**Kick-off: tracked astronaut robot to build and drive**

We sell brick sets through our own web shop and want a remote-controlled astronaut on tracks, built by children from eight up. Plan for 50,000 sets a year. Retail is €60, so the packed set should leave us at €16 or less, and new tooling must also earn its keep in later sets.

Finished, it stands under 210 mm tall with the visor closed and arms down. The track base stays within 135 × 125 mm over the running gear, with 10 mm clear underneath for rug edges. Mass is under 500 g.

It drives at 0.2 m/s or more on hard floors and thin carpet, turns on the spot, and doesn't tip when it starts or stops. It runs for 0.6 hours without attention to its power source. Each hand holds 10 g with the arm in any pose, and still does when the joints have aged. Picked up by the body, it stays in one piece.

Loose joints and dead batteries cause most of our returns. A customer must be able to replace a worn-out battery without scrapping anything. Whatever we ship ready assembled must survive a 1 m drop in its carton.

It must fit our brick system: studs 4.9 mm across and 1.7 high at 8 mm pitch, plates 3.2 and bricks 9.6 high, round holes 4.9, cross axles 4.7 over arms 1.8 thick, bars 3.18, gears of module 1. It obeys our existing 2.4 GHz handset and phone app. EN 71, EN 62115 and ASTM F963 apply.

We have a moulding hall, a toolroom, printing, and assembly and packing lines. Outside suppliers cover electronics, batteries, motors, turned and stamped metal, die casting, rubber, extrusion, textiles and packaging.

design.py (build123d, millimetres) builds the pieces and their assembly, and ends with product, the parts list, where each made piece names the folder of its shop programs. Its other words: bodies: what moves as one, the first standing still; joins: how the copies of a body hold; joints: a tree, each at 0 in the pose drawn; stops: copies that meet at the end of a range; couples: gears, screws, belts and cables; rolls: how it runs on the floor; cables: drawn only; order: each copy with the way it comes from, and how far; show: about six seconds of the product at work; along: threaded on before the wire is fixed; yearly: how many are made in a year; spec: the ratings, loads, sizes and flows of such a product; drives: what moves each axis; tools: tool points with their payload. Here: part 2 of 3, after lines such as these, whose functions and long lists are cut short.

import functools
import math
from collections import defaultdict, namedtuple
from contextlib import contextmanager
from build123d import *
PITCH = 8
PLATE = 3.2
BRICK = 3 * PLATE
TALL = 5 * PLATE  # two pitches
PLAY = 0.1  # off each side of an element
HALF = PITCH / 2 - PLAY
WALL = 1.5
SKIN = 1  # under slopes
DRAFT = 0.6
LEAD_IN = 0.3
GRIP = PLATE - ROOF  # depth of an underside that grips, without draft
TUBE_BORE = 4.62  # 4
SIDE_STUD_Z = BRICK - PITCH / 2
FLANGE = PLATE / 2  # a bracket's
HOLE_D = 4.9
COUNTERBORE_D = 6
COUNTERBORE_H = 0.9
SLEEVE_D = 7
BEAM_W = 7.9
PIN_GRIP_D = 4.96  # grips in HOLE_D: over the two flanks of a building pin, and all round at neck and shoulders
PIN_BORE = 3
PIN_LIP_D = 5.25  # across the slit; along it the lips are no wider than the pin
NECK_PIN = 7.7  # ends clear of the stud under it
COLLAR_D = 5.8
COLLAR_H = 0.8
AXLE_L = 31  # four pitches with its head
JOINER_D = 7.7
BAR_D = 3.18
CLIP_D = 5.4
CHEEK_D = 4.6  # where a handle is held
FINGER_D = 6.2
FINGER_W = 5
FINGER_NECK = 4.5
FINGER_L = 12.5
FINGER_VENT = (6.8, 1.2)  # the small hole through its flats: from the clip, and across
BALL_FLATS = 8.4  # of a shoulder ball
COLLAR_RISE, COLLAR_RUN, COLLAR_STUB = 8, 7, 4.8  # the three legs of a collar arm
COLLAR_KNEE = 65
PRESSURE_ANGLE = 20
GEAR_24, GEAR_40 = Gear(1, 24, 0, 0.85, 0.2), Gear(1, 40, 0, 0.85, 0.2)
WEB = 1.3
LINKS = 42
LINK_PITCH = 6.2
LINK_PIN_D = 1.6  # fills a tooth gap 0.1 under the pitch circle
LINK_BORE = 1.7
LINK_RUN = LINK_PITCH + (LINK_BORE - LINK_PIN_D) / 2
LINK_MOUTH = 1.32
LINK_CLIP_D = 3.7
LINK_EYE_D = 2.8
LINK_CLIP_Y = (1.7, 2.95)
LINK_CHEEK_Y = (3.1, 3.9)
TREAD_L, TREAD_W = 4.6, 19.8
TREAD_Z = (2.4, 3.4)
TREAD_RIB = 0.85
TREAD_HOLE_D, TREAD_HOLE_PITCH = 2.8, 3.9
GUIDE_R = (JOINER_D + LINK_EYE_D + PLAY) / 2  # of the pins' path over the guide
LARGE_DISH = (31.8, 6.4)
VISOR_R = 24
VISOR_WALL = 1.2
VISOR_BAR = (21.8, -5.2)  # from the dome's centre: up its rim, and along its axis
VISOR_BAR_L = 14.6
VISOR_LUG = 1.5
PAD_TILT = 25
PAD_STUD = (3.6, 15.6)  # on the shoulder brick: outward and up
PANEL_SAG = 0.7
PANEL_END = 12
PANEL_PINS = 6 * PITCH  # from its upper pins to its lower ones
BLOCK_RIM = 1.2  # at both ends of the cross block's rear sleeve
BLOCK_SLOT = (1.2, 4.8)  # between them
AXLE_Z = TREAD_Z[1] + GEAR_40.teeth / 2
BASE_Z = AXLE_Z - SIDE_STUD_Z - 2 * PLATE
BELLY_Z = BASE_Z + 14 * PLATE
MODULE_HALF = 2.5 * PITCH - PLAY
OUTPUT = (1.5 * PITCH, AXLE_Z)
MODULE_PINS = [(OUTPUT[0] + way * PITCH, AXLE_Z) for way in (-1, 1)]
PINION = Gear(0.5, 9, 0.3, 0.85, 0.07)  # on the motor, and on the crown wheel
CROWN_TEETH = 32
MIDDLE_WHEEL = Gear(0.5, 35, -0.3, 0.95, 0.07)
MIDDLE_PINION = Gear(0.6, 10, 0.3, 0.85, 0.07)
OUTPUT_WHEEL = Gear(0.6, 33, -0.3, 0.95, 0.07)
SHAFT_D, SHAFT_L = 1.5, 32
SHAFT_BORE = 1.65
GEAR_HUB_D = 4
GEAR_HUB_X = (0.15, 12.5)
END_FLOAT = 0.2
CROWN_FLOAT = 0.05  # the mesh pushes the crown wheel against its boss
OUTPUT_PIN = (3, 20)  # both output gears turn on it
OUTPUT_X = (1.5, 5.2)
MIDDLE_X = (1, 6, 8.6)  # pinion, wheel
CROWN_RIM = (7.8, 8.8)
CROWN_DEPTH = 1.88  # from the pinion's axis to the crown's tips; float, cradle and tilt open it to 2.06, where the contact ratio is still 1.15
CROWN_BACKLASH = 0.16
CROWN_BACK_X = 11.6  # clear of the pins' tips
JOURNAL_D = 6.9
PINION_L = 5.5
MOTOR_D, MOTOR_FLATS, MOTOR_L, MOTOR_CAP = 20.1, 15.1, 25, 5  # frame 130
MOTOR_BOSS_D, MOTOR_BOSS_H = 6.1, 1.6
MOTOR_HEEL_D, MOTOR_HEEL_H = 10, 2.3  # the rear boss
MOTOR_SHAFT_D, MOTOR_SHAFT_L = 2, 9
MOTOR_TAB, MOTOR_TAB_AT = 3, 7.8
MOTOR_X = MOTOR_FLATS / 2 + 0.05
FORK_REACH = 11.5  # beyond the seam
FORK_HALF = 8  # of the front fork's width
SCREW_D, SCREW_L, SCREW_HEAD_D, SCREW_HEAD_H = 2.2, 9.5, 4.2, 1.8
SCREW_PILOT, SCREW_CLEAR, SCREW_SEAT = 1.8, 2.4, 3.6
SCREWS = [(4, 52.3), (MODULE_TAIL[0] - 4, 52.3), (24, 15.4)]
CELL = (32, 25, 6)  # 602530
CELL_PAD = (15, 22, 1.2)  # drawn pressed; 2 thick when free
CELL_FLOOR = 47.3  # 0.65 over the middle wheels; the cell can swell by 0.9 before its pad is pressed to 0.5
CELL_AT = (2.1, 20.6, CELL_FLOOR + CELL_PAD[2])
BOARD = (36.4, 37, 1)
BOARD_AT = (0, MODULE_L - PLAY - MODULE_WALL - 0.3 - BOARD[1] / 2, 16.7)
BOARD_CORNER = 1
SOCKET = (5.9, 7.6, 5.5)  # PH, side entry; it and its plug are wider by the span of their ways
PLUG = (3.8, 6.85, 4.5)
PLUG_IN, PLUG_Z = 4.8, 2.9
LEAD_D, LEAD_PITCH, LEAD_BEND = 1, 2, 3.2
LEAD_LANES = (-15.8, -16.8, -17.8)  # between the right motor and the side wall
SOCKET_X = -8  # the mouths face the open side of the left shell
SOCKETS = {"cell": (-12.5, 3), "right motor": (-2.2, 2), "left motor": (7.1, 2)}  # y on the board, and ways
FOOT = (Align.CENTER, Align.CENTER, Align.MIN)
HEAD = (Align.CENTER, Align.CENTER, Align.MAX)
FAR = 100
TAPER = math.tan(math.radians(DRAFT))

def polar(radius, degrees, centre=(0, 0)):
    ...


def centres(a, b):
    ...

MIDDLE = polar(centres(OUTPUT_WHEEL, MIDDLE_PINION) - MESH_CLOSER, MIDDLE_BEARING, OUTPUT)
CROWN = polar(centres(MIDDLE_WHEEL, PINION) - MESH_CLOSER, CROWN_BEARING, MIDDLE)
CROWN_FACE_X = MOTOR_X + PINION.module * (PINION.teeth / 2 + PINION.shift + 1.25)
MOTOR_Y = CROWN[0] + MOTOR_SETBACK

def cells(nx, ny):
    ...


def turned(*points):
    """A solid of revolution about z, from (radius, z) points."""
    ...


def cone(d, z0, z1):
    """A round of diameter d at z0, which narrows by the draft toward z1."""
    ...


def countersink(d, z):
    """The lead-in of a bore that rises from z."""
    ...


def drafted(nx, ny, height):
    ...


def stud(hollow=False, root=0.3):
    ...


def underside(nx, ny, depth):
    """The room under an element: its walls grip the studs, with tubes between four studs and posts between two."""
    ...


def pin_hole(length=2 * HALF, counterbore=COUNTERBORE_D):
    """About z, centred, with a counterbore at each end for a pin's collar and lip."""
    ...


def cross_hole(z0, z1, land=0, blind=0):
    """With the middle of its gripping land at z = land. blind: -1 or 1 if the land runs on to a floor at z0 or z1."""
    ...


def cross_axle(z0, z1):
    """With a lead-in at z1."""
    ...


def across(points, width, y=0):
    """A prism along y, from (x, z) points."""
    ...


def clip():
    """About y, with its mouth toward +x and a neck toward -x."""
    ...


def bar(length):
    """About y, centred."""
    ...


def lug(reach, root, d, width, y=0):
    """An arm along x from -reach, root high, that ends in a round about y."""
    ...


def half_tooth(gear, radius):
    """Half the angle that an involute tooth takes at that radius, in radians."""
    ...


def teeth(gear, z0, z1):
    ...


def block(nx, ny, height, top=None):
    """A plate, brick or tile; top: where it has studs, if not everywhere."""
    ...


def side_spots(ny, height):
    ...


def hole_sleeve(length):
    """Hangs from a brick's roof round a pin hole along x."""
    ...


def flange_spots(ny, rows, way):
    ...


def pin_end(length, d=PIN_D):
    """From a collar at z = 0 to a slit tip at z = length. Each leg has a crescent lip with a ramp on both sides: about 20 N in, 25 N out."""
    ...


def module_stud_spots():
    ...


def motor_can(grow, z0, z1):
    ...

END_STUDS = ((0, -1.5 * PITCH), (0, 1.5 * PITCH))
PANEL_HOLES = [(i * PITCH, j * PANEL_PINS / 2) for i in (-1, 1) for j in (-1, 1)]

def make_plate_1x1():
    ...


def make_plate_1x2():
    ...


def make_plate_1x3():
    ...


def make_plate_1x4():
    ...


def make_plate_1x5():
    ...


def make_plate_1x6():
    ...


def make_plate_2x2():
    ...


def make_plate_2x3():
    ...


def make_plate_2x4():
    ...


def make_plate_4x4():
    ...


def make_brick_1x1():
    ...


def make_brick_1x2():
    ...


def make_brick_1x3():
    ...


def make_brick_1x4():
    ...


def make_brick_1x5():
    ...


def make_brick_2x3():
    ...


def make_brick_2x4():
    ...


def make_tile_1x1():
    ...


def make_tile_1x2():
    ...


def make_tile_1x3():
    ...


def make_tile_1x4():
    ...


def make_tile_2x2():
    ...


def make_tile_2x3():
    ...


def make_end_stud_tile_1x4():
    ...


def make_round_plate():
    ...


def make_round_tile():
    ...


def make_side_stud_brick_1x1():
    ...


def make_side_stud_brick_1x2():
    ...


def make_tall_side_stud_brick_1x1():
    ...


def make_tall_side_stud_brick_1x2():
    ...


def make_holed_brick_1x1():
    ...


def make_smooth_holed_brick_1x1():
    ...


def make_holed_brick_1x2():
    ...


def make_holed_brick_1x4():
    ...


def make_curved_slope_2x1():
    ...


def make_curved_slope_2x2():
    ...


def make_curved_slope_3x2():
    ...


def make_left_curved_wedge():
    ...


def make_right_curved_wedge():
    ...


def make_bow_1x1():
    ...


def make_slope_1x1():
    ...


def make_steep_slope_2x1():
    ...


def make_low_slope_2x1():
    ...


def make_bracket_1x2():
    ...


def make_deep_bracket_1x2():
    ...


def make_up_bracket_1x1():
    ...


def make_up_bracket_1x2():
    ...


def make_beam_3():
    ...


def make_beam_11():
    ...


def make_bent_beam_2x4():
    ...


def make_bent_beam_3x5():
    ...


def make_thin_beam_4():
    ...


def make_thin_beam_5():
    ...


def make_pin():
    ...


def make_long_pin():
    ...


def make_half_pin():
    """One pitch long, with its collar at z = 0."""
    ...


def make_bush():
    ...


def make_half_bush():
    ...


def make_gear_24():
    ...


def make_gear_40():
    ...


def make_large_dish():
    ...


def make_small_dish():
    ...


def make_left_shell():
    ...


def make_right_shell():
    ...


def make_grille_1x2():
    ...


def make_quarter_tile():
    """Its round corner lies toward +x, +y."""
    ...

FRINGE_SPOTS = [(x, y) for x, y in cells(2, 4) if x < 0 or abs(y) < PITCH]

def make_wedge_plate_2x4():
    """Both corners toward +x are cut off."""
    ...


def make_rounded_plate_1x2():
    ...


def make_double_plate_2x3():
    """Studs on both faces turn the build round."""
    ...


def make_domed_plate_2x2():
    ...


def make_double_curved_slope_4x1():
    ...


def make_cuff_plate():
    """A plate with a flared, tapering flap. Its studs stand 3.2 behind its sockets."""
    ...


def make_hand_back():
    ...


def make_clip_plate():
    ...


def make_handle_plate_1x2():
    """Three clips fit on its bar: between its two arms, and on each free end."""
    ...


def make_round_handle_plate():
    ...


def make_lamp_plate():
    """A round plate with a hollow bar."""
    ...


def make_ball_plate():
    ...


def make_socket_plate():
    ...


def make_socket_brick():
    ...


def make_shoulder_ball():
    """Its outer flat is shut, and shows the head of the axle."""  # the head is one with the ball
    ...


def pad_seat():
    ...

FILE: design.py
def make_shoulder_brick():
    """A holed brick 1x2 with a gabled top, whose outer side carries the pad on one stud."""
    fall, reach, ridge = math.tan(math.radians(PAD_TILT)), PAD_STUD[0] + 2.8, PAD_STUD[0] - 2.8
    roof = lambda x, skin=0: (x, PAD_STUD[1] + (2.8 - abs(x - ridge)) * fall - skin)
    gable = lambda skin: across([(-PITCH, -1), (PITCH, -1), roof(PITCH, skin), roof(ridge, skin), roof(-PITCH, skin)], FAR)
    web = SLEEVE_D / 2 + 0.03
    with BuildPart() as brick:
        add(drafted(1, 2, 2 * BRICK) & gable(0))
        add(across([(HALF - 1, BRICK + 1), roof(reach, WALL), roof(reach), roof(HALF - 1)], PITCH))
        add(underside(1, 2, 2 * BRICK) & gable(WALL), mode=Mode.SUBTRACT)
        with Locations((0, 0, SIDE_STUD_Z)):
            add(hole_sleeve(PITCH - WALL))
            add(pin_hole(), rotation=(0, 90, 0), mode=Mode.SUBTRACT)
        add(Rot(0, 0, 90) * across([(-web, BRICK - 0.6), (web, BRICK - 0.6), (web + BRICK * TAPER, 2 * BRICK), (-web - BRICK * TAPER, 2 * BRICK)], PITCH - WALL) & gable(0.5))
        add(Pos(-1, 0) * cone(3.8, 2 * BRICK, BRICK - 0.4), mode=Mode.SUBTRACT)
        add(pad_seat().location * stud())
    return brick.part


def make_neck_brick():
    """Smooth on top, with an upright pin hole for the head and a blind one in each end."""
    with BuildPart() as brick:
        add(block(1, 3, BRICK, ()))
        add(turned((0, 0), (HALF - 0.15, 0), (HALF - 0.05, BRICK - 0.5), (0, BRICK - 0.5)) & drafted(1, 3, BRICK))
        for way in (-1, 1):
            with Locations(Pos(0, way * (PITCH - 1), SIDE_STUD_Z)):
                add(Rot(0, 0, 90) * hole_sleeve(PITCH + 0.6) & Box(PITCH - WALL, FAR, FAR, mode=Mode.PRIVATE))
            with Locations(Pos(0, way * 1.5 * PITCH, SIDE_STUD_Z)):
                Cylinder(HOLE_D / 2, 2 * (PITCH - WALL), rotation=(90, 0, 0), mode=Mode.SUBTRACT)
                Cylinder(COUNTERBORE_D / 2 - 0.1, 2 * COUNTERBORE_H, rotation=(90, 0, 0), mode=Mode.SUBTRACT)
        add(Pos(0, 0, BRICK - NECK_PIN / 2) * pin_hole(NECK_PIN - 2 * PLAY, PIN_LIP_D + 0.25), mode=Mode.SUBTRACT)
        add(cone(PIN_LIP_D + LEAD_IN, 0, BRICK - NECK_PIN + PLAY), mode=Mode.SUBTRACT)
    return brick.part


def make_pivot_plate_2x2():
    with BuildPart() as plate:
        add(block(2, 2, PLATE))
        add(turned((PIN_BORE / 2 - NECK_PIN * TAPER, 0), (TUBE_BORE / 2 + PLAY, 0), (TUBE_BORE / 2 + PLAY, GRIP), (PIN_BORE / 2 - NECK_PIN * TAPER, GRIP)))
        add(pin_end(NECK_PIN, PIN_GRIP_D), rotation=(180, 0, 0))
    return plate.part


def make_barrel_plate():
    r = HALF - 0.1
    with BuildPart() as plate:
        with BuildSketch(Plane.XZ):
            with Locations((0, SIDE_STUD_Z)):
                Circle(r)
            Polygon((-HALF, 0), (HALF, 0), (r, SIDE_STUD_Z), (-r, SIDE_STUD_Z), align=None)
        extrude(amount=HALF, both=True)
        add(underside(1, 1, GRIP), mode=Mode.SUBTRACT)
        add(Pos(0, 0, SIDE_STUD_Z) * Rot(90, 0, 0) * cross_hole(-PITCH, PITCH), mode=Mode.SUBTRACT)
    return plate.part


def make_bar():
    with BuildPart() as element:
        add(bar(2 * (PITCH - PLAY)))
    return element.part


def make_finger():
    """A bar holder with a clip. The clip is about z, the holder points to +x."""
    with BuildPart() as finger:
        add(Rot(0, 90, 0) * turned((0, FINGER_NECK), (FINGER_D / 2, FINGER_NECK), (FINGER_D / 2, FINGER_L), (0, FINGER_L)))
        Box(FAR, FAR, FINGER_W, mode=Mode.INTERSECT)
        add(Rot(90, 0, 0) * Rot(0, 180, 0) * clip())
        add(Rot(0, 90, 0) * cone(BAR_D, FINGER_L, FINGER_NECK + WALL), mode=Mode.SUBTRACT)
        with Locations((FINGER_VENT[0], 0)):
            Cylinder(FINGER_VENT[1] / 2, FINGER_W, mode=Mode.SUBTRACT)
    return finger.part


COLLAR_PATH = [(0, 0), (COLLAR_RISE, 0), polar(COLLAR_RUN, COLLAR_KNEE, (COLLAR_RISE, 0))]


def make_collar_arm():
    """A clip about z, and a rod with two bends that ends in a headed bar."""
    corners = [(CLIP_D / 2, 0), *COLLAR_PATH[1:], polar(COLLAR_STUB + 1, COLLAR_KNEE - 90, COLLAR_PATH[2])]
    with BuildPart() as arm:
        with BuildLine() as path:
            FilletPolyline(*corners, radius=BAR_D / 2 + PLAY)
        with BuildSketch(Plane.YZ.offset(corners[0][0])):
            Circle(BAR_D / 2)
        sweep(path=path.line)
        add(Rot(90, 0, 0) * Rot(0, 180, 0) * clip() & Box(2 * corners[0][0] + 1, FAR, FAR, mode=Mode.PRIVATE))
        with Locations(Plane(corners[-1], z_dir=(*polar(1, COLLAR_KNEE - 90), 0))):
            Cylinder(CHEEK_D / 2, SKIN, align=HEAD)
    return arm.part


def make_visor():
    """Half a sphere above z = 0, with a bar behind its rim at +x."""
    flat = VISOR_BAR[0] - BAR_D / 2 - PLAY
    with BuildPart() as visor:
        with BuildSketch(Plane.XZ):
            Circle(VISOR_R)
            Circle(VISOR_R - VISOR_WALL, mode=Mode.SUBTRACT)
            Rectangle(FAR, FAR, align=(Align.MIN, Align.MIN), mode=Mode.INTERSECT)
        revolve(axis=Axis.Z)
        with BuildSketch():
            with Locations((flat + PITCH / 2, 0)):
                Rectangle(PITCH, VISOR_BAR_L)
        add(extrude(amount=VISOR_R, taper=DRAFT, mode=Mode.PRIVATE) & Sphere(VISOR_R - PLAY, rotation=(0, 0, 180), mode=Mode.PRIVATE))
        with Locations(Pos(VISOR_BAR[0], 0, VISOR_BAR[1])):
            add(bar(VISOR_BAR_L - 1))
            for way in (-1, 1):
                add(Rot(0, 90, 0) * lug(0.3 - VISOR_BAR[1], 1.8, BAR_D + PLAY, VISOR_LUG, way * (VISOR_BAR_L - VISOR_LUG - 0.2) / 2))
    return visor.part


def make_side_panel():
    """Three pitches wide, arched, with four pin holes."""
    width, length, high = 3 * PITCH - 2 * PLAY, PANEL_PINS + 3 * PITCH - 2 * PLAY, 2 * HALF - 0.3
    radius = (width**2 / 4 + PANEL_SAG**2) / (2 * PANEL_SAG)
    arch = lambda skin: Pos(0, 0, high - radius) * Cylinder(radius - skin, FAR, rotation=(90, 0, 0), mode=Mode.PRIVATE)
    side = [(width / 2 - 0.8, -length / 2), (width / 2 - 0.8, PANEL_END - length / 2), (width / 2, PANEL_END + 2 - length / 2)]
    side += [(x, -y) for x, y in reversed(side)]
    with BuildPart() as panel:
        with BuildSketch() as plan:
            Polygon(*side, *[(-x, -y) for x, y in side], align=None)
        add(extrude(amount=PITCH, taper=DRAFT, mode=Mode.PRIVATE) & arch(0))
        with BuildSketch():
            add(plan.sketch)
            offset(amount=-WALL, kind=Kind.INTERSECTION)
        add(extrude(amount=PITCH, taper=DRAFT, mode=Mode.PRIVATE) & arch(WALL), mode=Mode.SUBTRACT)
        with Locations(*PANEL_HOLES):
            add(turned((0, 0), (BEAM_W / 2, 0), (BEAM_W / 2 + 0.06, PLATE + 2), (BEAM_W / 2, 2 * HALF), (0, 2 * HALF)))
            add(Pos(0, 0, HALF) * pin_hole(), mode=Mode.SUBTRACT)
    return panel.part


def make_cross_block():
    """Two pin holes at right angles, two pitches apart, and a stub of cross axle at +x. The rear sleeve has two rims and a slot."""
    rim = [(0, HALF), (BEAM_W / 2, HALF), (BEAM_W / 2, HALF - BLOCK_RIM), (SLEEVE_D / 2, HALF - BLOCK_RIM - PLAY)]
    with BuildPart() as element:
        for way in (1, -1):
            add(Pos(PITCH, 0) * cone(BEAM_W, 0, way * HALF))
        with Locations((-PITCH, 0)):
            add(turned(*rim, *[(r, -z) for r, z in reversed(rim)]), rotation=(90, 0, 0))
        Box(2 * PITCH, 2 * HALF - 0.4, WEB)
        Box(2 * PITCH, WEB, COLLAR_D)
        add(Rot(0, 90, 0) * cross_axle(PITCH, 2.5 * PITCH - PLAY))
        add([Pos(PITCH, 0) * pin_hole(), Pos(-PITCH, 0) * Rot(90, 0, 0) * pin_hole()], mode=Mode.SUBTRACT)
        with Locations((-PITCH, 0)):
            Box(*BLOCK_SLOT, FAR, mode=Mode.SUBTRACT)
    return element.part


def make_stop_axle():
    """Its head lies under z = 0."""
    with BuildPart() as axle:
        Cylinder(COLLAR_D / 2, COLLAR_H + 0.05, align=HEAD)
        add(cross_axle(0, AXLE_L))
    return axle.part


def make_shoulder_axle():
    """A friction pin under z = 0, a cross axle above."""
    with BuildPart() as axle:
        Cylinder(COLLAR_D / 2, 2 * COLLAR_H)
        add(pin_end(PITCH, PIN_GRIP_D), rotation=(180, 0, 0))
        add(cross_axle(0, SHOULDER[0] + BALL_FLATS / 2 - WALL - 1.5 * PITCH))
    return axle.part


def make_pin_joiner():
    with BuildPart() as joiner:
        Cylinder(JOINER_D / 2, 2 * (PITCH - PLAY))
        Cylinder(HOLE_D / 2, FAR, mode=Mode.SUBTRACT)
        for way in (-1, 1):
            with Locations((0, 0, way * PITCH)):
                Cylinder(COUNTERBORE_D / 2, 2 * (COUNTERBORE_H + PLAY), mode=Mode.SUBTRACT)
        Box(FAR, PIN_LIP_D + 0.2, 2 * (COUNTERBORE_H + PLAY), mode=Mode.SUBTRACT)  # window for the pins' lips
    return joiner.part


def make_track_link():
    """Its pin is about y at the origin; its two clips, which open inward, take the next link's pin."""
    start, end = (LINK_PITCH - TREAD_L) / 2, (LINK_PITCH + TREAD_L) / 2
    eye, hook, low, mouth = LINK_EYE_D / 2, LINK_CLIP_D / 2, TREAD_Z[0], LINK_MOUTH / 2
    with BuildPart() as link:
        with Locations((LINK_PITCH / 2, 0, low)):
            Box(TREAD_L, TREAD_W, TREAD_Z[1] - low, align=FOOT)
            with GridLocations(0, TREAD_HOLE_PITCH, 1, 5):
                Cylinder(TREAD_HOLE_D / 2, TREAD_Z[1], align=FOOT, mode=Mode.SUBTRACT)
            with GridLocations(TREAD_L - TREAD_RIB, TREAD_W / 2 + LINK_CHEEK_Y[1] + 0.4, 2, 2):
                Box(TREAD_RIB, TREAD_W / 2 - LINK_CHEEK_Y[1] - 0.4, TREAD_RIB, align=HEAD)
        Cylinder(LINK_PIN_D / 2, 2 * LINK_CHEEK_Y[1], rotation=(90, 0, 0))
        for way in (-1, 1):
            with BuildSketch(Plane.XZ.offset(way * LINK_CHEEK_Y[0])):
                Circle(eye)
                Polygon((0, -eye), (hook + 0.2, -eye), (hook + 0.2, low), (start, low), (start, 0), (0, 0), align=None)
            extrude(amount=way * (LINK_CHEEK_Y[1] - LINK_CHEEK_Y[0]))
            with BuildSketch(Plane.XZ.offset(way * LINK_CLIP_Y[0])):
                Polygon((hook + 0.2, -eye), (LINK_PITCH - hook - 0.2, -eye), (LINK_PITCH - hook - 0.2, low), (hook + 0.2, low), align=None)
            extrude(amount=way * (LINK_CHEEK_Y[1] - LINK_CLIP_Y[0]))
            with BuildSketch(Plane.XZ.offset(way * LINK_CLIP_Y[0])):
                Polygon((LINK_PITCH / 2, -eye), (LINK_PITCH, -eye), (LINK_PITCH, 0), (end, 0), (end, low), (LINK_PITCH / 2, low), align=None)
                with Locations((LINK_PITCH, 0)):
                    Circle(hook)
                    Circle(LINK_BORE / 2, mode=Mode.SUBTRACT)
                    Polygon((-mouth, 0), (-mouth, -0.8), (-mouth - 0.4, -hook), (mouth + 0.4, -hook), (mouth, -0.8), (mouth, 0), align=None, mode=Mode.SUBTRACT)
                with Locations((0, -eye)):
                    Rectangle(FAR, FAR, align=(Align.CENTER, Align.MAX), mode=Mode.SUBTRACT)
            extrude(amount=way * (LINK_CLIP_Y[1] - LINK_CLIP_Y[0]))
    return link.part


# The reducer's gears lie about z, which is the distance from the module's middle plane.
def make_motor_pinion():
    with BuildPart() as pinion:
        add(teeth(PINION, 0, PINION_L))
        Cylinder(MOTOR_SHAFT_D / 2 - 0.03, FAR, mode=Mode.SUBTRACT)
    return pinion.part


def crown_tooth(radius):
    """A crown tooth's section at that radius: the rack that rolls there on the pinion."""
    rolling = radius * PINION.teeth / CROWN_TEETH
    flank = math.tan(math.acos(PINION.module * PINION.teeth / 2 * math.cos(math.radians(PRESSURE_ANGLE)) / rolling))
    half = rolling * (math.pi / PINION.teeth - half_tooth(PINION, rolling)) - CROWN_BACKLASH / 2
    side = [(half + (z - MOTOR_X - rolling) * flank, z) for z in (MOTOR_X + CROWN_DEPTH, CROWN_FACE_X)]
    with BuildSketch(Plane.YZ.offset(radius)) as section:
        Polygon(*side, *[(-y, z) for y, z in reversed(side)], align=None)
    return section.sketch


def make_crown_wheel():
    hub_end = GEAR_HUB_X[1] + END_FLOAT - CROWN_FLOAT
    with BuildPart() as wheel:
        add(turned((0, CROWN_FACE_X), (CROWN_RIM[1], CROWN_FACE_X), (CROWN_RIM[1], CROWN_BACK_X), (GEAR_HUB_D / 2, CROWN_BACK_X), (GEAR_HUB_D / 2, hub_end), (0, hub_end)))
        add(teeth(PINION, MIDDLE_X[1] - PLAY, MIDDLE_X[2] + 4 * END_FLOAT))
        add(cone(COLLAR_D, CROWN_FACE_X, MIDDLE_X[2] + 4 * END_FLOAT))
        add(cone(GEAR_HUB_D - 0.5, MIDDLE_X[1], CROWN_FLOAT))
        tooth = loft([crown_tooth(CROWN_RIM[0]), crown_tooth(CROWN_RIM[1] - 0.05)], ruled=True, mode=Mode.PRIVATE)
        with PolarLocations(0, CROWN_TEETH):
            add(tooth)
        Cylinder(SHAFT_BORE / 2, FAR, mode=Mode.SUBTRACT)
    return wheel.part


def make_middle_gear():
    with BuildPart() as gear:
        add(teeth(MIDDLE_PINION, *MIDDLE_X[:2]))
        add(teeth(MIDDLE_WHEEL, *MIDDLE_X[1:]))
        for end in GEAR_HUB_X:
            add(cone(GEAR_HUB_D, MIDDLE_X[1], end))
        Cylinder(SHAFT_BORE / 2, FAR, mode=Mode.SUBTRACT)
    return gear.part


def make_output_gear():
    socket, bore, journal = MODULE_HALF - PITCH - 0.3, OUTPUT_PIN[0] + 2 * PLAY, JOURNAL_D / 2
    with BuildPart() as gear:
        add(teeth(OUTPUT_WHEEL, *OUTPUT_X))
        add(turned((journal, OUTPUT_X[0]), (7.5, OUTPUT_X[0]), (7.4, OUTPUT_X[1] - 2), (journal, OUTPUT_X[1] - 2)), mode=Mode.SUBTRACT)
        add(cone(JOURNAL_D, OUTPUT_X[1], MODULE_HALF))
        chamfer(gear.edges().group_by(Axis.Z)[-1], LEAD_IN)
        add(cone(JOURNAL_D - 1, OUTPUT_X[0], GEAR_HUB_X[0]))
        add([cone(bore + 0.05, 0, OUTPUT_PIN[1] / 2 + PLAY), countersink(bore, GEAR_HUB_X[0])], mode=Mode.SUBTRACT)
        add(cross_hole(socket, FAR, socket + 2.8, blind=-1), mode=Mode.SUBTRACT)
    return gear.part


def make_board():
    with BuildPart() as board:
        with BuildSketch():
            RectangleRounded(*BOARD[:2], BOARD_CORNER)
        extrude(amount=BOARD[2])
    return board.part


# Bought parts
def make_motor():
    """Its front lies on z = 0, its flats face y."""
    with BuildPart() as motor:
        add(motor_can(0, MOTOR_CAP - MOTOR_L, 0))
        fillet(motor.faces().sort_by(Axis.Z)[-1].edges(), 0.9)
        add(motor_can(-0.5, -MOTOR_L, MOTOR_CAP - MOTOR_L))
        Cylinder(MOTOR_BOSS_D / 2, MOTOR_BOSS_H, align=FOOT)
        Cylinder(MOTOR_SHAFT_D / 2 + 0.02, 2 * MOTOR_BOSS_H + 2, mode=Mode.SUBTRACT)
        with Locations((0, 0, -MOTOR_L)):
            Cylinder(MOTOR_HEEL_D / 2, MOTOR_HEEL_H, align=HEAD)
            with GridLocations(2 * MOTOR_TAB_AT, 0, 2, 1):
                Box(0.4, 2, MOTOR_TAB, align=HEAD)
    return motor.part


def make_motor_shaft():
    with BuildPart() as shaft:
        with Locations((0, 0, MOTOR_SHAFT_L)):
            Cylinder(MOTOR_SHAFT_D / 2, MOTOR_SHAFT_L + MOTOR_BOSS_H + 0.9, align=HEAD)
        chamfer(shaft.edges().group_by(Axis.Z)[-1], 0.2)
    return shaft.part


def make_gear_shaft():
    with BuildPart() as shaft:
        Cylinder(SHAFT_D / 2, SHAFT_L, align=FOOT)
        chamfer(shaft.edges().filter_by(GeomType.CIRCLE), 0.15)
    return shaft.part


def make_output_pin():
    with BuildPart() as pin:
        Cylinder(OUTPUT_PIN[0] / 2, OUTPUT_PIN[1], align=FOOT)
        chamfer(pin.edges().filter_by(GeomType.CIRCLE), LEAD_IN)
    return pin.part


def make_case_screw():
    r = SCREW_D / 2
    with BuildPart() as screw:
        add(turned((0, -SCREW_L), (0.2, -SCREW_L), (r, 1.8 - SCREW_L), (r, 0), (SCREW_HEAD_D / 2, 0), (SCREW_HEAD_D / 2, 1), (1.4, SCREW_HEAD_H), (0, SCREW_HEAD_H)))
        with Locations((0, 0, SCREW_HEAD_H)):
            for turn in (0, 90):
                Box(2, 0.5, 2, rotation=(0, 0, turn), mode=Mode.SUBTRACT)
    return screw.part


def make_cell():
    with BuildPart() as cell:
        Box(*CELL, align=FOOT)
        fillet(cell.edges().filter_by(Axis.X), 2)
    return cell.part


def make_cell_pad():
    with BuildPart() as pad:
        Box(*CELL_PAD, align=FOOT)
    return pad.part


def board_socket(ways):
    """Its mouth faces +x; a slot in its roof takes the plug's key."""
    span = (ways - 1) * LEAD_PITCH
    with BuildPart() as socket:
        Box(SOCKET[1], SOCKET[0] + span, SOCKET[2], align=FOOT)
        with Locations((SOCKET[1] / 2, 0, PLUG_Z)):
            Box(2 * PLUG_IN, PLUG[0] + span - 0.04, PLUG[2] - 0.04, mode=Mode.SUBTRACT)
            Box(2 * PLUG_IN, 2.2, SOCKET[2], align=FOOT, mode=Mode.SUBTRACT)
    return socket.part


def keyed_plug(ways):
    """Its tip is at the origin."""
    with BuildPart() as plug:
        Box(PLUG[1], PLUG[0] + (ways - 1) * LEAD_PITCH, PLUG[2], align=(Align.MIN, Align.CENTER, Align.CENTER))
        Box(PLUG[1], 2, SOCKET[2] - PLUG_Z, align=(Align.MIN, Align.CENTER, Align.MIN))
    return plug.part


def make_lead_socket():
    return board_socket(2)


def make_lead_plug():
    return keyed_plug(2)


def make_cell_socket():
    return board_socket(3)


def make_cell_plug():
    return keyed_plug(3)


# ================================================================ the elements, with the places of their studs and sockets
LEFT, BACK, UP = Vector(1, 0, 0), Vector(0, 1, 0), Vector(0, 0, 1)
Element = namedtuple("Element", "name make studs sockets material", defaults=((), (), "ABS"))


def upward(spots, z):
    return [(Vector(x, y, z), UP) for x, y in spots]


def sideways(spots, x):
    return [(Vector(x, y, z), LEFT) for y, z in spots]


def element(make, studs=(), sockets=(), material="ABS"):
    return Element(make.__name__.removeprefix("make_").replace("_", " "), make, studs, sockets, material)


def studded(make, nx, ny, height, more=(), material="ABS"):
    return element(make, [*upward(cells(nx, ny), height), *more], upward(cells(nx, ny), 0), material)


def smooth(make, nx, ny, more=()):
    return element(make, more, upward(cells(nx, ny), 0))


def stepped(make, ny):
    return element(make, (), [(Vector(x, y, PLATE * (x < 0)), UP) for x, y in cells(2, ny)])


PLATE_1X1 = studded(make_plate_1x1, 1, 1, PLATE)
PLATE_1X2 = studded(make_plate_1x2, 1, 2, PLATE)
PLATE_1X3 = studded(make_plate_1x3, 1, 3, PLATE)
PLATE_1X4 = studded(make_plate_1x4, 1, 4, PLATE)
PLATE_1X5 = studded(make_plate_1x5, 1, 5, PLATE)
PLATE_1X6 = studded(make_plate_1x6, 1, 6, PLATE)
PLATE_2X2 = studded(make_plate_2x2, 2, 2, PLATE)
PLATE_2X3 = studded(make_plate_2x3, 2, 3, PLATE)
PLATE_2X4 = studded(make_plate_2x4, 2, 4, PLATE)
PLATE_4X4 = studded(make_plate_4x4, 4, 4, PLATE)
BRICK_1X1 = studded(make_brick_1x1, 1, 1, BRICK)
BRICK_1X2 = studded(make_brick_1x2, 1, 2, BRICK)
BRICK_1X3 = studded(make_brick_1x3, 1, 3, BRICK)
BRICK_1X4 = studded(make_brick_1x4, 1, 4, BRICK)
BRICK_1X5 = studded(make_brick_1x5, 1, 5, BRICK)
BRICK_2X3 = studded(make_brick_2x3, 2, 3, BRICK)
BRICK_2X4 = studded(make_brick_2x4, 2, 4, BRICK)
TILE_1X1 = smooth(make_tile_1x1, 1, 1)
TILE_1X2 = smooth(make_tile_1x2, 1, 2)
TILE_1X3 = smooth(make_tile_1x3, 1, 3)
TILE_1X4 = smooth(make_tile_1x4, 1, 4)
TILE_2X2 = smooth(make_tile_2x2, 2, 2)
TILE_2X3 = smooth(make_tile_2x3, 2, 3)
END_STUD_TILE = smooth(make_end_stud_tile_1x4, 1, 4, upward(END_STUDS, PLATE))
GRILLE = smooth(make_grille_1x2, 1, 2)
ROUND_TILE = smooth(make_round_tile, 1, 1)
QUARTER_TILE = smooth(make_quarter_tile, 1, 1)
ROUND_PLATE = studded(make_round_plate, 1, 1, PLATE)
ROUNDED_PLATE = studded(make_rounded_plate_1x2, 1, 2, PLATE)
WEDGE_PLATE = element(make_wedge_plate_2x4, upward(FRINGE_SPOTS, PLATE), upward(FRINGE_SPOTS, 0))
DOUBLE_PLATE = element(make_double_plate_2x3, upward(cells(2, 3), PLATE) + [(Vector(x, y), -UP) for x, y in cells(2, 3)])
DOMED_PLATE = element(make_domed_plate_2x2, upward(cells(2, 2), PLATE))
CUFF_PLATE = element(make_cuff_plate, upward(cells(2, 2)[:2], PLATE), upward([(x + PLATE, y) for x, y in cells(2, 2)[:2]], 0))
SIDE_1X1 = studded(make_side_stud_brick_1x1, 1, 1, BRICK, sideways(side_spots(1, BRICK), PITCH / 2))
SIDE_1X2 = studded(make_side_stud_brick_1x2, 1, 2, BRICK, sideways(side_spots(2, BRICK), PITCH / 2))
TALL_1X1 = studded(make_tall_side_stud_brick_1x1, 1, 1, TALL, sideways(side_spots(1, TALL), PITCH / 2))
TALL_1X2 = studded(make_tall_side_stud_brick_1x2, 1, 2, TALL, sideways(side_spots(2, TALL), PITCH / 2))
HOLED_1X1 = studded(make_holed_brick_1x1, 1, 1, BRICK)
SMOOTH_HOLED_1X1 = smooth(make_smooth_holed_brick_1x1, 1, 1)
HOLED_1X2 = studded(make_holed_brick_1x2, 1, 2, BRICK)
HOLED_1X4 = studded(make_holed_brick_1x4, 1, 4, BRICK)
BRACKET = studded(make_bracket_1x2, 1, 2, PLATE, sideways(flange_spots(2, 1, -1), PITCH / 2 + FLANGE))
DEEP_BRACKET = studded(make_deep_bracket_1x2, 1, 2, PLATE, sideways(flange_spots(2, 2, -1), PITCH / 2 + FLANGE))
UP_BRACKET_1X1 = studded(make_up_bracket_1x1, 1, 1, PLATE, sideways(flange_spots(1, 1, 1), PITCH / 2 + FLANGE))
UP_BRACKET_1X2 = studded(make_up_bracket_1x2, 1, 2, PLATE, sideways(flange_spots(2, 1, 1), PITCH / 2 + FLANGE))
CURVED_2X1, CURVED_2X2 = stepped(make_curved_slope_2x1, 1), stepped(make_curved_slope_2x2, 2)
CURVED_3X2 = smooth(make_curved_slope_3x2, 3, 2)
CURVED_WEDGE = {1: stepped(make_left_curved_wedge, 1), -1: stepped(make_right_curved_wedge, 1)}
DOUBLE_CURVED = element(make_double_curved_slope_4x1, (), [(Vector(x, y, PLATE * (abs(x) < PITCH)), UP) for x, y in cells(4, 1)])
BOW = smooth(make_bow_1x1, 1, 1)
SLOPE = smooth(make_slope_1x1, 1, 1)
STEEP_SLOPE = smooth(make_steep_slope_2x1, 2, 1)
LOW_SLOPE = smooth(make_low_slope_2x1, 2, 1)
HAND_BACK = smooth(make_hand_back, 2, 2)
CLIP_PLATE = studded(make_clip_plate, 1, 1, PLATE)
HANDLE_PLATE = studded(make_handle_plate_1x2, 1, 2, PLATE)
ROUND_HANDLE_PLATE = studded(make_round_handle_plate, 1, 1, PLATE)
LAMP_PLATE = studded(make_lamp_plate, 1, 1, PLATE)
BARREL_PLATE = smooth(make_barrel_plate, 1, 1)
BALL_PLATE = studded(make_ball_plate, 1, 2, PLATE, material="PC")
SOCKET_PLATE = studded(make_socket_plate, 1, 2, PLATE, material="acetal (POM)")
SOCKET_BRICK = studded(make_socket_brick, 2, 3, BRICK, material="acetal (POM)")
SHOULDER_BRICK = smooth(make_shoulder_brick, 1, 2, [(pad_seat().origin, pad_seat().z_dir)])
NECK_BRICK = smooth(make_neck_brick, 1, 3)
PIVOT_PLATE = studded(make_pivot_plate_2x2, 2, 2, PLATE, material="acetal (POM)")
BAR, FINGER, COLLAR_ARM = element(make_bar), element(make_finger), element(make_collar_arm)
VISOR = element(make_visor, material="PC")
BEAM_3, BEAM_11 = element(make_beam_3), element(make_beam_11)
FRONT_BEAM, GUIDE_BEAM = element(make_bent_beam_2x4), element(make_bent_beam_3x5)
THIN_BEAM_4, THIN_BEAM_5 = element(make_thin_beam_4), element(make_thin_beam_5)
SIDE_PANEL, CROSS_BLOCK = element(make_side_panel), element(make_cross_block)
DISH_4X4, DISH_3X3 = element(make_large_dish), element(make_small_dish)
BUSH, HALF_BUSH, JOINER, SHOULDER_BALL = (element(make) for make in (make_bush, make_half_bush, make_pin_joiner, make_shoulder_ball))
PIN, LONG_PIN, HALF_PIN, STOP_AXLE, SHOULDER_AXLE, TRACK_LINK, SPROCKET = (
    element(make, material="acetal (POM)") for make in (make_pin, make_long_pin, make_half_pin, make_stop_axle, make_shoulder_axle, make_track_link, make_gear_40))
SPUR_GEAR = element(make_gear_24, material="PA6")
SHELL = {way: element(make, [(Vector(way * x, BELLY_Z, z), BACK) for x, z in module_stud_spots()]) for way, make in ((1, make_left_shell), (-1, make_right_shell))}
MOTOR_PINION, MIDDLE_GEAR = element(make_motor_pinion, material="PA6"), element(make_middle_gear, material="PA6")
CROWN_WHEEL, OUTPUT_GEAR = element(make_crown_wheel, material="acetal (POM)"), element(make_output_gear, material="acetal (POM)")
MAIN_BOARD = element(make_board, material="FR4")
MOTOR, MOTOR_SHAFT, GEAR_SHAFT, JOINING_PIN, CASE_SCREW, BATTERY, FOAM_PAD = (
    element(make, material=None) for make in (make_motor, make_motor_shaft, make_gear_shaft, make_output_pin, make_case_screw, make_cell, make_cell_pad))
BOARD_SOCKETS = {2: element(make_lead_socket, material=None), 3: element(make_cell_socket, material=None)}  # by their ways
PLUGS = {2: element(make_lead_plug, material=None), 3: element(make_cell_plug, material=None)}

# ================================================================ where the parts of the robot lie
FRONT_AXLE = (-4.5 * PITCH, AXLE_Z - PITCH)
REAR_AXLE = (OUTPUT[0] + centres(GEAR_24, GEAR_40), AXLE_Z)
GUIDE = (MODULE_PINS[1][0], AXLE_Z + 2 * PITCH)
INNER_X, OUTER_X, TRACK_X = 3 * PITCH, 4 * PITCH, 5 * PITCH  # the two beams and the gears
CHEST_Z = BELLY_Z + 4 * TALL
NECK = Vector(0, -PITCH / 2, CHEST_Z + 2 * BRICK)
SHOULDER = (41.8, PITCH, CHEST_Z + PLATE + SIDE_STUD_Z)
SHOULDER_BUSHES = (18, 33)
PACK_Z = BELLY_Z + TALL + BRICK
PACK_HOLE_LEVELS = (21 - round(PANEL_PINS / PLATE), 21, 26)  # plates above PACK_Z at which holed bricks stand
COLLAR_TURN, COLLAR_LEAN, COLLAR_SWEEP = 15, 12, 35

Pose = namedtuple("Pose", "shoulder elbow wrist fingers thumb")
POSE = {1: Pose((-4, -24, -2), (-24, 2, 6), (-22, -1, -5), (68, 80, 88), (68, 47)),
        -1: Pose((-8, 19, 6), (-51, 0, 2), (-5, 1, -2), (14, 34, 51), (54, 17))}
SIDES = {1: "left", -1: "right"}

SPREAD_TO_SWING = 40  # spread so far, an arm passes its pad and swings all round
VISOR_TO_TURN = 20  # the visor is lifted off the collar first

HINGE_ENDS = {
    "head": [(-33, "White tile 2x2-3", "White brick 1x5-6"), (33, "White tile 2x2-2", "White brick 1x5-6")],
    "visor": [(0, "Clear visor-1", "Tan quarter tile-1"), (90, "Clear visor-1", "White tile 1x4-1")],
    "left finger 1": [(-170, "Black finger-1", "White hand back-1"), (33, "Black finger-1", "Grey plate 1x2-1")],
    "left finger 2": [(-180, "Black finger-2", "White hand back-1"), (20, "Black finger-2", "Grey domed plate 2x2-1")],
    "left finger 3": [(-190, "Black finger-3", "White hand back-1"), (13, "Black finger-3", "Grey plate 1x2-1")],
    "left thumb": [(-175, "Black finger-4", "Grey round handle plate-3"), (25, "Black finger-4", "Grey domed plate 2x2-1")],
    "right finger 1": [(-116, "Black finger-5", "White hand back-2"), (87, "Black finger-5", "Grey plate 1x2-2")],
    "right finger 2": [(-134, "Black finger-6", "White hand back-2"), (66, "Black finger-6", "Grey domed plate 2x2-2")],
    "right finger 3": [(-153, "Black finger-7", "White hand back-2"), (50, "Black finger-7", "Grey plate 1x2-2")],
    "right thumb": [(-145, "Black finger-8", "Grey round handle plate-4"), (44, "Black finger-8", "Grey domed plate 2x2-2")],
}
BALL_RANGES = {  # tilt, lean, turn
    "left shoulder": ([-20, 24], [-50, 29], [-11, 129]),
    "left elbow": ([-23, 74], [-28, 12], [-35, 27]),
    "left wrist": ([-35, 56], [-58, 12], [-180, 180]),
    "right shoulder": ([-13, 28], [-48, 21], [-6, 132]),
    "right elbow": ([-10, 1], [-2, 14], [-55, 1]),
    "right wrist": ([-55, 58], [-40, 30], [-180, 180]),
}

# ================================================================ the build, step by step as in the booklet
SPOTS, KINDS = defaultdict(list), {}  # by the piece's name: the places of its copies; its colour and element
BODIES, JOINS, JOINTS, STOPS, COUPLES, DRIVES = defaultdict(list), [], [], [], [], []
STUDS, SOCKETS_BELOW = {}, {}  # by place and direction: the copy
STEPS = [[]]  # the order of assembly, and above it each group that is being built aside


def listed(vector):
    return [round(v, 4) + 0 for v in vector]


def place(colour, part, at, up, nose, body="frame", come=None, travel=PITCH, **joins):
    """Puts one copy, which comes from the side of its own studs unless come says otherwise. joins: press=[...], snap=[...]."""
    piece = f"{colour} {part.name}".strip().capitalize()
    plane = Plane(at, nose, up)
    KINDS[piece] = colour, part
    SPOTS[piece].append(plane.location)
    name = f"{piece}-{len(SPOTS[piece])}"
    BODIES[body].append(name)
    JOINS.extend([name, other, kind] for kind, others in joins.items() for other in others)
    for points, found in ((part.studs, STUDS), (part.sockets, SOCKETS_BELOW)):
        for point, way in points:
            spot = plane.from_local_coords(point)
            found[body, *(round(v + 0.003, 1) for v in (*spot, *(plane.from_local_coords(point + way) - spot)))] = name
    STEPS[-1].append({"put": [name], "from": listed(come or up), "travel": travel})
    return name


@contextmanager
def aside(name, come, travel=2 * PITCH):
    """What is placed inside is built on the table, and then put on as one."""
    STEPS.append([])
    yield
    steps = STEPS.pop()
    STEPS[-1] += [{"group": name, "steps": [{"put": steps[0]["put"]}, *steps[1:]]}, {"put": ["@" + name], "from": listed(come), "travel": travel}]


class Deck:
    """A grid to build on: i and j count pitches along x and y, level counts plates along up."""

    def __init__(self, origin, x, y, up, body="frame"):
        self.origin, self.x, self.y, self.up, self.body = Vector(origin), x, y, up, body

    def point(self, i, j, level=0):
        return self.origin + (self.x * i + self.y * j) * PITCH + self.up * level * PLATE

    def way(self, turn):
        along, beside = polar(1, turn)
        return self.x * along + self.y * beside

    def put(self, colour, part, i, j, level=0, turn=0, below=False, **joins):
        return place(colour, part, self.point(i, j, level), self.up, self.way(turn), self.body, -self.up if below else self.up, **joins)


def floor_at(z, s=1, body="frame"):
    """Studs up; i counts toward side s, j toward the back."""
    return Deck((0, 0, z), LEFT * s, BACK, UP, body)


def front_at(y, z, s=1, body="frame"):
    """Studs forward; i counts toward side s, j upward."""
    return Deck((0, y, z), LEFT * s, UP, -BACK, body)


def flank_at(x, z, s, body="frame"):
    """Studs outward; i counts toward the front, j upward."""
    return Deck((s * x, 0, z), -BACK, UP, LEFT * s, body)


def joint(name, kind, on, at, axis, **more):
    if name in HINGE_ENDS:
        more["range"] = [angle for angle, *_ in HINGE_ENDS[name]]
        STOPS.extend({"joint": name, "at": angle, "between": pair} for angle, *pair in HINGE_ENDS[name])
    if name in BALL_RANGES:
        more["range"] = dict(zip(("tilt", "lean", "turn"), BALL_RANGES[name]))
    JOINTS.append({"name": name, "type": kind, "on": on, "moves": name, "at": listed(at), "axis": listed(axis), **more})


def spoke(degrees):
    """A direction in the plane of the wheels, from the back toward up."""
    return Vector(0, *polar(1, degrees))


def bearing(a, b):
    return math.degrees(math.atan2(b[1] - a[1], b[0] - a[0]))


def meshing(phase, gear, centre, mate, mate_centre):
    """Where the mate has a tooth, if the gear has one at phase."""
    line = bearing(centre, mate_centre)
    return line + 180 + (180 + (line - phase) * gear.teeth) / mate.teeth


def track_pins():
    """The links' pins round sprocket, guide and idler, with the chain pulled taut."""
    rounds = [(REAR_AXLE, GEAR_40.teeth / 2), (GUIDE, GUIDE_R), (FRONT_AXLE, GEAR_24.teeth / 2)]
    leaves = [(bearing(a, b) - math.degrees(math.acos((r - q) / math.dist(a, b))) + 89) % 360 - 89 for (a, r), (b, q) in zip(rounds, rounds[1:] + rounds[:1])]
    path = [polar(r, a + (b - a) * k / 90, centre) for (centre, r), a, b in zip(rounds, [leaves[-1] - 360, *leaves], leaves) for k in range(91)]
    pins = [path[0]]
    for a, b in zip(path, path[1:] + path[:1]):
        while math.dist(pins[-1], b) >= LINK_RUN and len(pins) < LINKS:
            start, along = Vector(a) - Vector(pins[-1]), (Vector(b) - Vector(a)).normalized()
            reach = math.sqrt(start.dot(along) ** 2 - start.length**2 + LINK_RUN**2) - start.dot(along)
            pins.append(tuple(Vector(a) + along * reach)[:2])
    return pins


def tooth_between_pins(centre, toward):
    """Where a wheel has a tooth, so that the pin nearest to the bearing toward lies in a gap."""
    gear = GEAR_40 if centre == REAR_AXLE else GEAR_24
    return bearing(centre, min(PINS, key=lambda pin: math.dist(pin, polar(gear.teeth / 2, toward, centre)))) + 180 / gear.teeth


PINS = track_pins()
SPROCKET_PHASE, IDLER_PHASE = tooth_between_pins(REAR_AXLE, 0), tooth_between_pins(FRONT_AXLE, 180)
DRIVE_PHASE = meshing(SPROCKET_PHASE, GEAR_40, REAR_AXLE, GEAR_24, OUTPUT)
MIDDLE_PHASE = meshing(DRIVE_PHASE, OUTPUT_WHEEL, OUTPUT, MIDDLE_PINION, MIDDLE)
CROWN_PHASE = meshing(MIDDLE_PHASE, MIDDLE_WHEEL, MIDDLE, PINION, CROWN)
REDUCTION = CROWN_TEETH / PINION.teeth * MIDDLE_WHEEL.teeth / PINION.teeth * OUTPUT_WHEEL.teeth / MIDDLE_PINION.teeth
MOTOR_RATED, MOTOR_STALL, MOTOR_RPM, REDUCER_EFFICIENCY = 0.0007, 0.0031, 9200, 0.75  # N m; speed at the rated torque
STALL_AMPS, LIMIT_AMPS = 1.2, 0.9  # of the bare motor, and through cell, fuses, driver and shunt


def socket_spot(name):
    return Vector(BOARD_AT) + Vector(SOCKET_X, SOCKETS[name][0], BOARD[2])


def plug_way(name, k):
    """Where lead k, counted from the front, enters its plug."""
    return socket_spot(name) + Vector(PLUG_IN - SOCKET[1] / 2 - PLUG[1], (k - (SOCKETS[name][1] - 1) / 2) * LEAD_PITCH, PLUG_Z), LEFT


def cell_lead(k):
    """From the cell's end, round the back of its floor, and down behind the wall that shuts off the gears."""
    lane, drop, behind = LEAD_LANES[k], MOTOR_Y + LEAD_BEND, CELL_AT[1] + CELL[1] / 2 + 1.8
    start = Vector(CELL_AT[0] - CELL[0] / 2, CELL_AT[1] + (1 - k) * LEAD_PITCH, CELL_AT[2] + CELL[2] / 2)
    return [(start, BACK - LEFT), (Vector(lane, behind - 2 * LEAD_BEND, start.Z), BACK), (Vector(lane, behind, CELL_FLOOR + 0.8), BACK - UP),
            (Vector(lane, drop, CROWN[1] + FORK_HALF), -UP), (Vector(lane, drop, CROWN[1] - LEAD_BEND), -UP), plug_way("cell", 2 - k)]


def motor_lead(s, way):
    """From a tab, over (way 1) or under the rear fork to the open side, and along the right wall to the plug."""
    name, lane, k = f"{SIDES[s]} motor", LEAD_LANES[1] - 0.5 * way, way < 0
    y, z, low = MOTOR_Y + MOTOR_L + MOTOR_TAB / 2 + s * 0.6, CROWN[1] + way * (MOTOR_TAB_AT + 0.7), CROWN[1] - MOTOR_D / 2 - (0.3 if s < 0 else 1.8)
    route = [(Vector(s * MOTOR_X, y, z), -LEFT), (Vector(-FORK_REACH, y, z + way * (0.4 + s * 0.4)), -LEFT)]
    if way > 0:
        route += [(Vector(lane, y, height), -UP) for height in (z - 2 * LEAD_BEND, low + 2 * LEAD_BEND)]
    end, inward = plug_way(name, k)
    route.append((Vector(lane, max(end.Y + LEAD_BEND, y - 2 * LEAD_BEND), low), -BACK))
    return [*route, (end, inward)]


def leads():
    routes = [(colour, cell_lead(k)) for k, colour in enumerate(("red", "black", "yellow"))]
    routes += [(colour, motor_lead(s, way)) for s in SIDES for way, colour in ((-1, "red"), (1, "black"))]
    return [{"d": LEAD_D, "finish": f"{colour} plastic", "through": [["frame", listed(point), listed(heading.normalized())] for point, heading in route]} for colour, route in routes]


def build_module():
    """The left shell lies on its side and locates all that is laid into it: board, gears, motors and cell. The plugs go in from the open side, and the right shell shuts it.

    The cell is charged in place. To change it, a motor or the board: lift the torso off its studs, pull the right track off its pins, undo three screws.
    """
    shell = {1: place("White", SHELL[1], (0, 0, 0), LEFT, BACK)}
    deep = 5 * PITCH
    with aside("board", -LEFT, deep):
        board = place("", MAIN_BOARD, BOARD_AT, UP, LEFT)
        sockets = {name: place("", BOARD_SOCKETS[ways], socket_spot(name), UP, -LEFT, solder=[board]) for name, (_, ways) in SOCKETS.items()}
    for at in (MIDDLE, CROWN):  # shut in between the two shells
        place("", GEAR_SHAFT, (SHAFT_L / 2, *at), -LEFT, UP, travel=deep)
    crown, middle, output, can, rotor, pinion = {}, {}, {}, {}, {}, {}

    def gear(s, part, at, phase, name):
        return place("", part, (0, *at), LEFT * s, spoke(phase), f"{SIDES[s]} {name}", -LEFT, deep)

    def motor(s):
        face, body = Vector(s * MOTOR_X, MOTOR_Y, CROWN[1]), f"{SIDES[s]} rotor"
        along, beside = polar(1, (180 + CROWN_PHASE * CROWN_TEETH) / PINION.teeth)
        with aside(f"{SIDES[s]} motor", -LEFT, deep):
            can[s], rotor[s] = place("", MOTOR, face, -BACK, UP), place("", MOTOR_SHAFT, face, -BACK, UP, body)
            STEPS[-1][:] = [{"put": [can[s], rotor[s]]}]
            pinion[s] = place("", MOTOR_PINION, face - BACK * (MOTOR_SHAFT_L - PINION_L), -BACK, LEFT * s * along + UP * beside, body, press=[rotor[s]])

    crown[1] = gear(1, CROWN_WHEEL, CROWN, CROWN_PHASE, "crown wheel")
    motor(1)
    middle[1] = gear(1, MIDDLE_GEAR, MIDDLE, MIDDLE_PHASE, "middle gear")
    output[1] = gear(1, OUTPUT_GEAR, OUTPUT, DRIVE_PHASE, "drive")
    place("", JOINING_PIN, (OUTPUT_PIN[1] / 2, *OUTPUT), -LEFT, UP, "left drive", travel=deep)  # shut in between the two gears
    output[-1] = gear(-1, OUTPUT_GEAR, OUTPUT, DRIVE_PHASE, "drive")
    middle[-1] = gear(-1, MIDDLE_GEAR, MIDDLE, MIDDLE_PHASE, "middle gear")
    motor(-1)
    crown[-1] = gear(-1, CROWN_WHEEL, CROWN, CROWN_PHASE, "crown wheel")
    pad = place("", FOAM_PAD, (CELL_AT[0] + CELL_PAD[0] / 2, CELL_AT[1], CELL_FLOOR), UP, LEFT, glue=[shell[1]])
    cell = place("", BATTERY, CELL_AT, UP, LEFT)  # shut in between the two shells, and not glued, so that it draws out by hand
    STEPS[-1][-2:] = [{"put": [name], "path": [listed(UP * lift), listed(-LEFT * deep)]} for name, lift in ((pad, CELL_PAD[2]), (cell, PLAY))]
    for name, (_, ways) in SOCKETS.items():
        place("", PLUGS[ways], socket_spot(name) - LEFT * (SOCKET[1] / 2 - PLUG_IN) + UP * PLUG_Z, UP, -LEFT, come=-LEFT, travel=2 * PITCH, press=[sockets[name]])
    shell[-1] = place("White", SHELL[-1], (0, 0, 0), -LEFT, -BACK, travel=deep)
    for at in SCREWS:
        place("", CASE_SCREW, (-SCREW_SEAT, *at), -LEFT, UP, travel=deep)
    for s, side in SIDES.items():
        for name, at in (("drive", OUTPUT), ("middle gear", MIDDLE), ("crown wheel", CROWN)):
            joint(f"{side} {name}", "hinge", "frame", (s * MOTOR_X, *at), LEFT)
        joint(f"{side} rotor", "hinge", "frame", (s * MOTOR_X, MOTOR_Y, CROWN[1]), BACK)
        COUPLES.extend([
            {"follows": f"{side} middle gear", "drive": f"{side} drive", "ratio": -OUTPUT_WHEEL.teeth / MIDDLE_PINION.teeth, "between": [middle[s], output[s]]},
            {"follows": f"{side} crown wheel", "drive": f"{side} middle gear", "ratio": -MIDDLE_WHEEL.teeth / PINION.teeth, "between": [crown[s], middle[s]]},
            {"follows": f"{side} rotor", "drive": f"{side} crown wheel", "ratio": -s * CROWN_TEETH / PINION.teeth, "between": [pinion[s], crown[s]]}])
        gain = REDUCTION * REDUCER_EFFICIENCY
        DRIVES.append({"joint": f"{side} drive", "by": [can[s], rotor[s]], "rated": round(MOTOR_RATED * gain, 3), "peak": round(MOTOR_STALL * LIMIT_AMPS / STALL_AMPS * gain, 2), "speed": round(6 * MOTOR_RPM / REDUCTION)})
    return shell, output


def build_track(s, shell, output):
    """Beams, wheels and the chain of one side."""
    side, out = SIDES[s], LEFT * s
    at = lambda x, spot: Vector(s * x, *spot)
    drive, sprocket, idler = f"{side} drive", f"{side} sprocket", f"{side} idler"
    head = INNER_X - HALF + COUNTERBORE_H  # where an axle's head seats in an inner beam
    long_pins = [place("Blue", LONG_PIN, at(INNER_X - PITCH / 2, spot), out, UP, travel=2 * PITCH, snap=[shell]) for spot in MODULE_PINS]
    guide_beam = place("White", GUIDE_BEAM, at(INNER_X, MODULE_PINS[1]), -LEFT, -BACK, come=out, travel=3 * PITCH, press=long_pins)
    with aside(f"{side} track frame", out, 3 * PITCH):
        outer = place("White", BEAM_11, at(OUTER_X, (FRONT_AXLE[0], AXLE_Z)), out, BACK, snap=long_pins)
        pins = [place("Black", PIN, at(OUTER_X - PITCH / 2, (FRONT_AXLE[0] + hole * PITCH, AXLE_Z)), out, UP, come=-out, snap=[outer]) for hole in (0, 2, 8, 9)]
        place("White", FRONT_BEAM, at(INNER_X, (FRONT_AXLE[0], AXLE_Z)), -LEFT, BACK, come=-out, snap=pins[:2])
        place("White", BEAM_3, at(INNER_X, REAR_AXLE), out, -BACK, come=-out, snap=pins[2:])
        rear_axle = place("Dark grey", STOP_AXLE, at(head, REAR_AXLE), out, spoke(SPROCKET_PHASE), sprocket, -out, 5 * PITCH)
        front_axle = place("Dark grey", STOP_AXLE, at(head, FRONT_AXLE), out, spoke(IDLER_PHASE), idler, -out, 5 * PITCH)
    onto = lambda colour, part, x, spot, phase, body, axle: place(colour, part, at(x, spot), out, spoke(phase), body, travel=4 * PITCH, press=[axle])
    onto("Grey", BUSH, OUTER_X, FRONT_AXLE, IDLER_PHASE, idler, front_axle)
    front_wheel = onto("Grey", SPUR_GEAR, TRACK_X, FRONT_AXLE, IDLER_PHASE, idler, front_axle)
    onto("White", DISH_3X3, TRACK_X + PITCH / 2 + PLAY, FRONT_AXLE, IDLER_PHASE, idler, front_axle)
    rear_wheel = onto("Grey", SPROCKET, TRACK_X, REAR_AXLE, SPROCKET_PHASE, sprocket, rear_axle)
    onto("White", DISH_4X4, head + AXLE_L + SKIN - LARGE_DISH[1], REAR_AXLE, SPROCKET_PHASE, sprocket, rear_axle)
    with aside(f"{side} drive gear", out, 5 * PITCH):
        axle = place("Dark grey", STOP_AXLE, at(TRACK_X + HALF, OUTPUT), -out, spoke(DRIVE_PHASE), drive, press=[output])
        gear = place("Grey", SPUR_GEAR, at(TRACK_X, OUTPUT), out, spoke(DRIVE_PHASE), drive, -out, 5 * PITCH, press=[axle])
    pin = place("Black", LONG_PIN, at(INNER_X + PITCH / 2, GUIDE), out, UP, snap=[guide_beam])
    place("Black", JOINER, at(OUTER_X + PITCH / 2, GUIDE), out, BACK, travel=2 * PITCH, snap=[pin])
    links = []
    for a, b in reversed(list(zip(PINS, PINS[1:] + PINS[:1]))):
        along = bearing(a, b)
        links.append(place("Black", TRACK_LINK, at(TRACK_X, a), spoke(along - 90), spoke(along), snap=links[-1:]))
    JOINS.append([links[-1], links[0], "snap"])
    joint(sprocket, "hinge", "frame", at(OUTER_X, REAR_AXLE), LEFT)
    joint(idler, "hinge", "frame", at(INNER_X, FRONT_AXLE), LEFT)
    COUPLES.append({"follows": sprocket, "drive": drive, "ratio": -GEAR_24.teeth / GEAR_40.teeth, "between": [rear_wheel, gear]})
    COUPLES.extend({"follows": idler, "drive": sprocket, "ratio": GEAR_40.teeth / GEAR_24.teeth, "between": [front_wheel, rear_wheel], "belt": link} for link in links)


def build_hips():
    """The wall of side-stud bricks before the module, with the crotch panel, the hips and the feet."""
    with aside("lower wall", -UP):
        base = floor_at(BASE_Z)
        base.put("White", PLATE_1X5, 0, -0.5, 0, 90)
        for level, single, double in ((1, SIDE_1X1, SIDE_1X2), (4, TALL_1X1, TALL_1X2), (9, TALL_1X1, TALL_1X2)):
            for part, i in ((single, 0), (double, 1.5), (double, -1.5)):
                base.put("White", part, i, -0.5, level, -90)
    crotch = front_at(-PITCH, BELLY_Z)
    for j in (-1, -3):
        crotch.put("White", BRICK_2X3, 0, j, 0, 90)
    crotch.put("White", PLATE_2X3, 0, -1, 3, 90)
    crotch.put("White", PLATE_1X3, 0, -2.5, 3, 90)
    crotch.put("White", TILE_1X3, 0, -0.5, 4, 90)
    crotch.put("White", TILE_2X3, 0, -2, 4, 90)
    for i in (-1, 0, 1):
        crotch.put("White", BOW, i, -3.5, 3, -90)
    for i in (-2, 2):
        crotch.put("White", LOW_SLOPE, i, -1, 0, -90)
        for level in (0, 1):
            crotch.put("White", PLATE_1X2, i, -4, level)
        crotch.put("White", STEEP_SLOPE, i, -4, 2, 90)
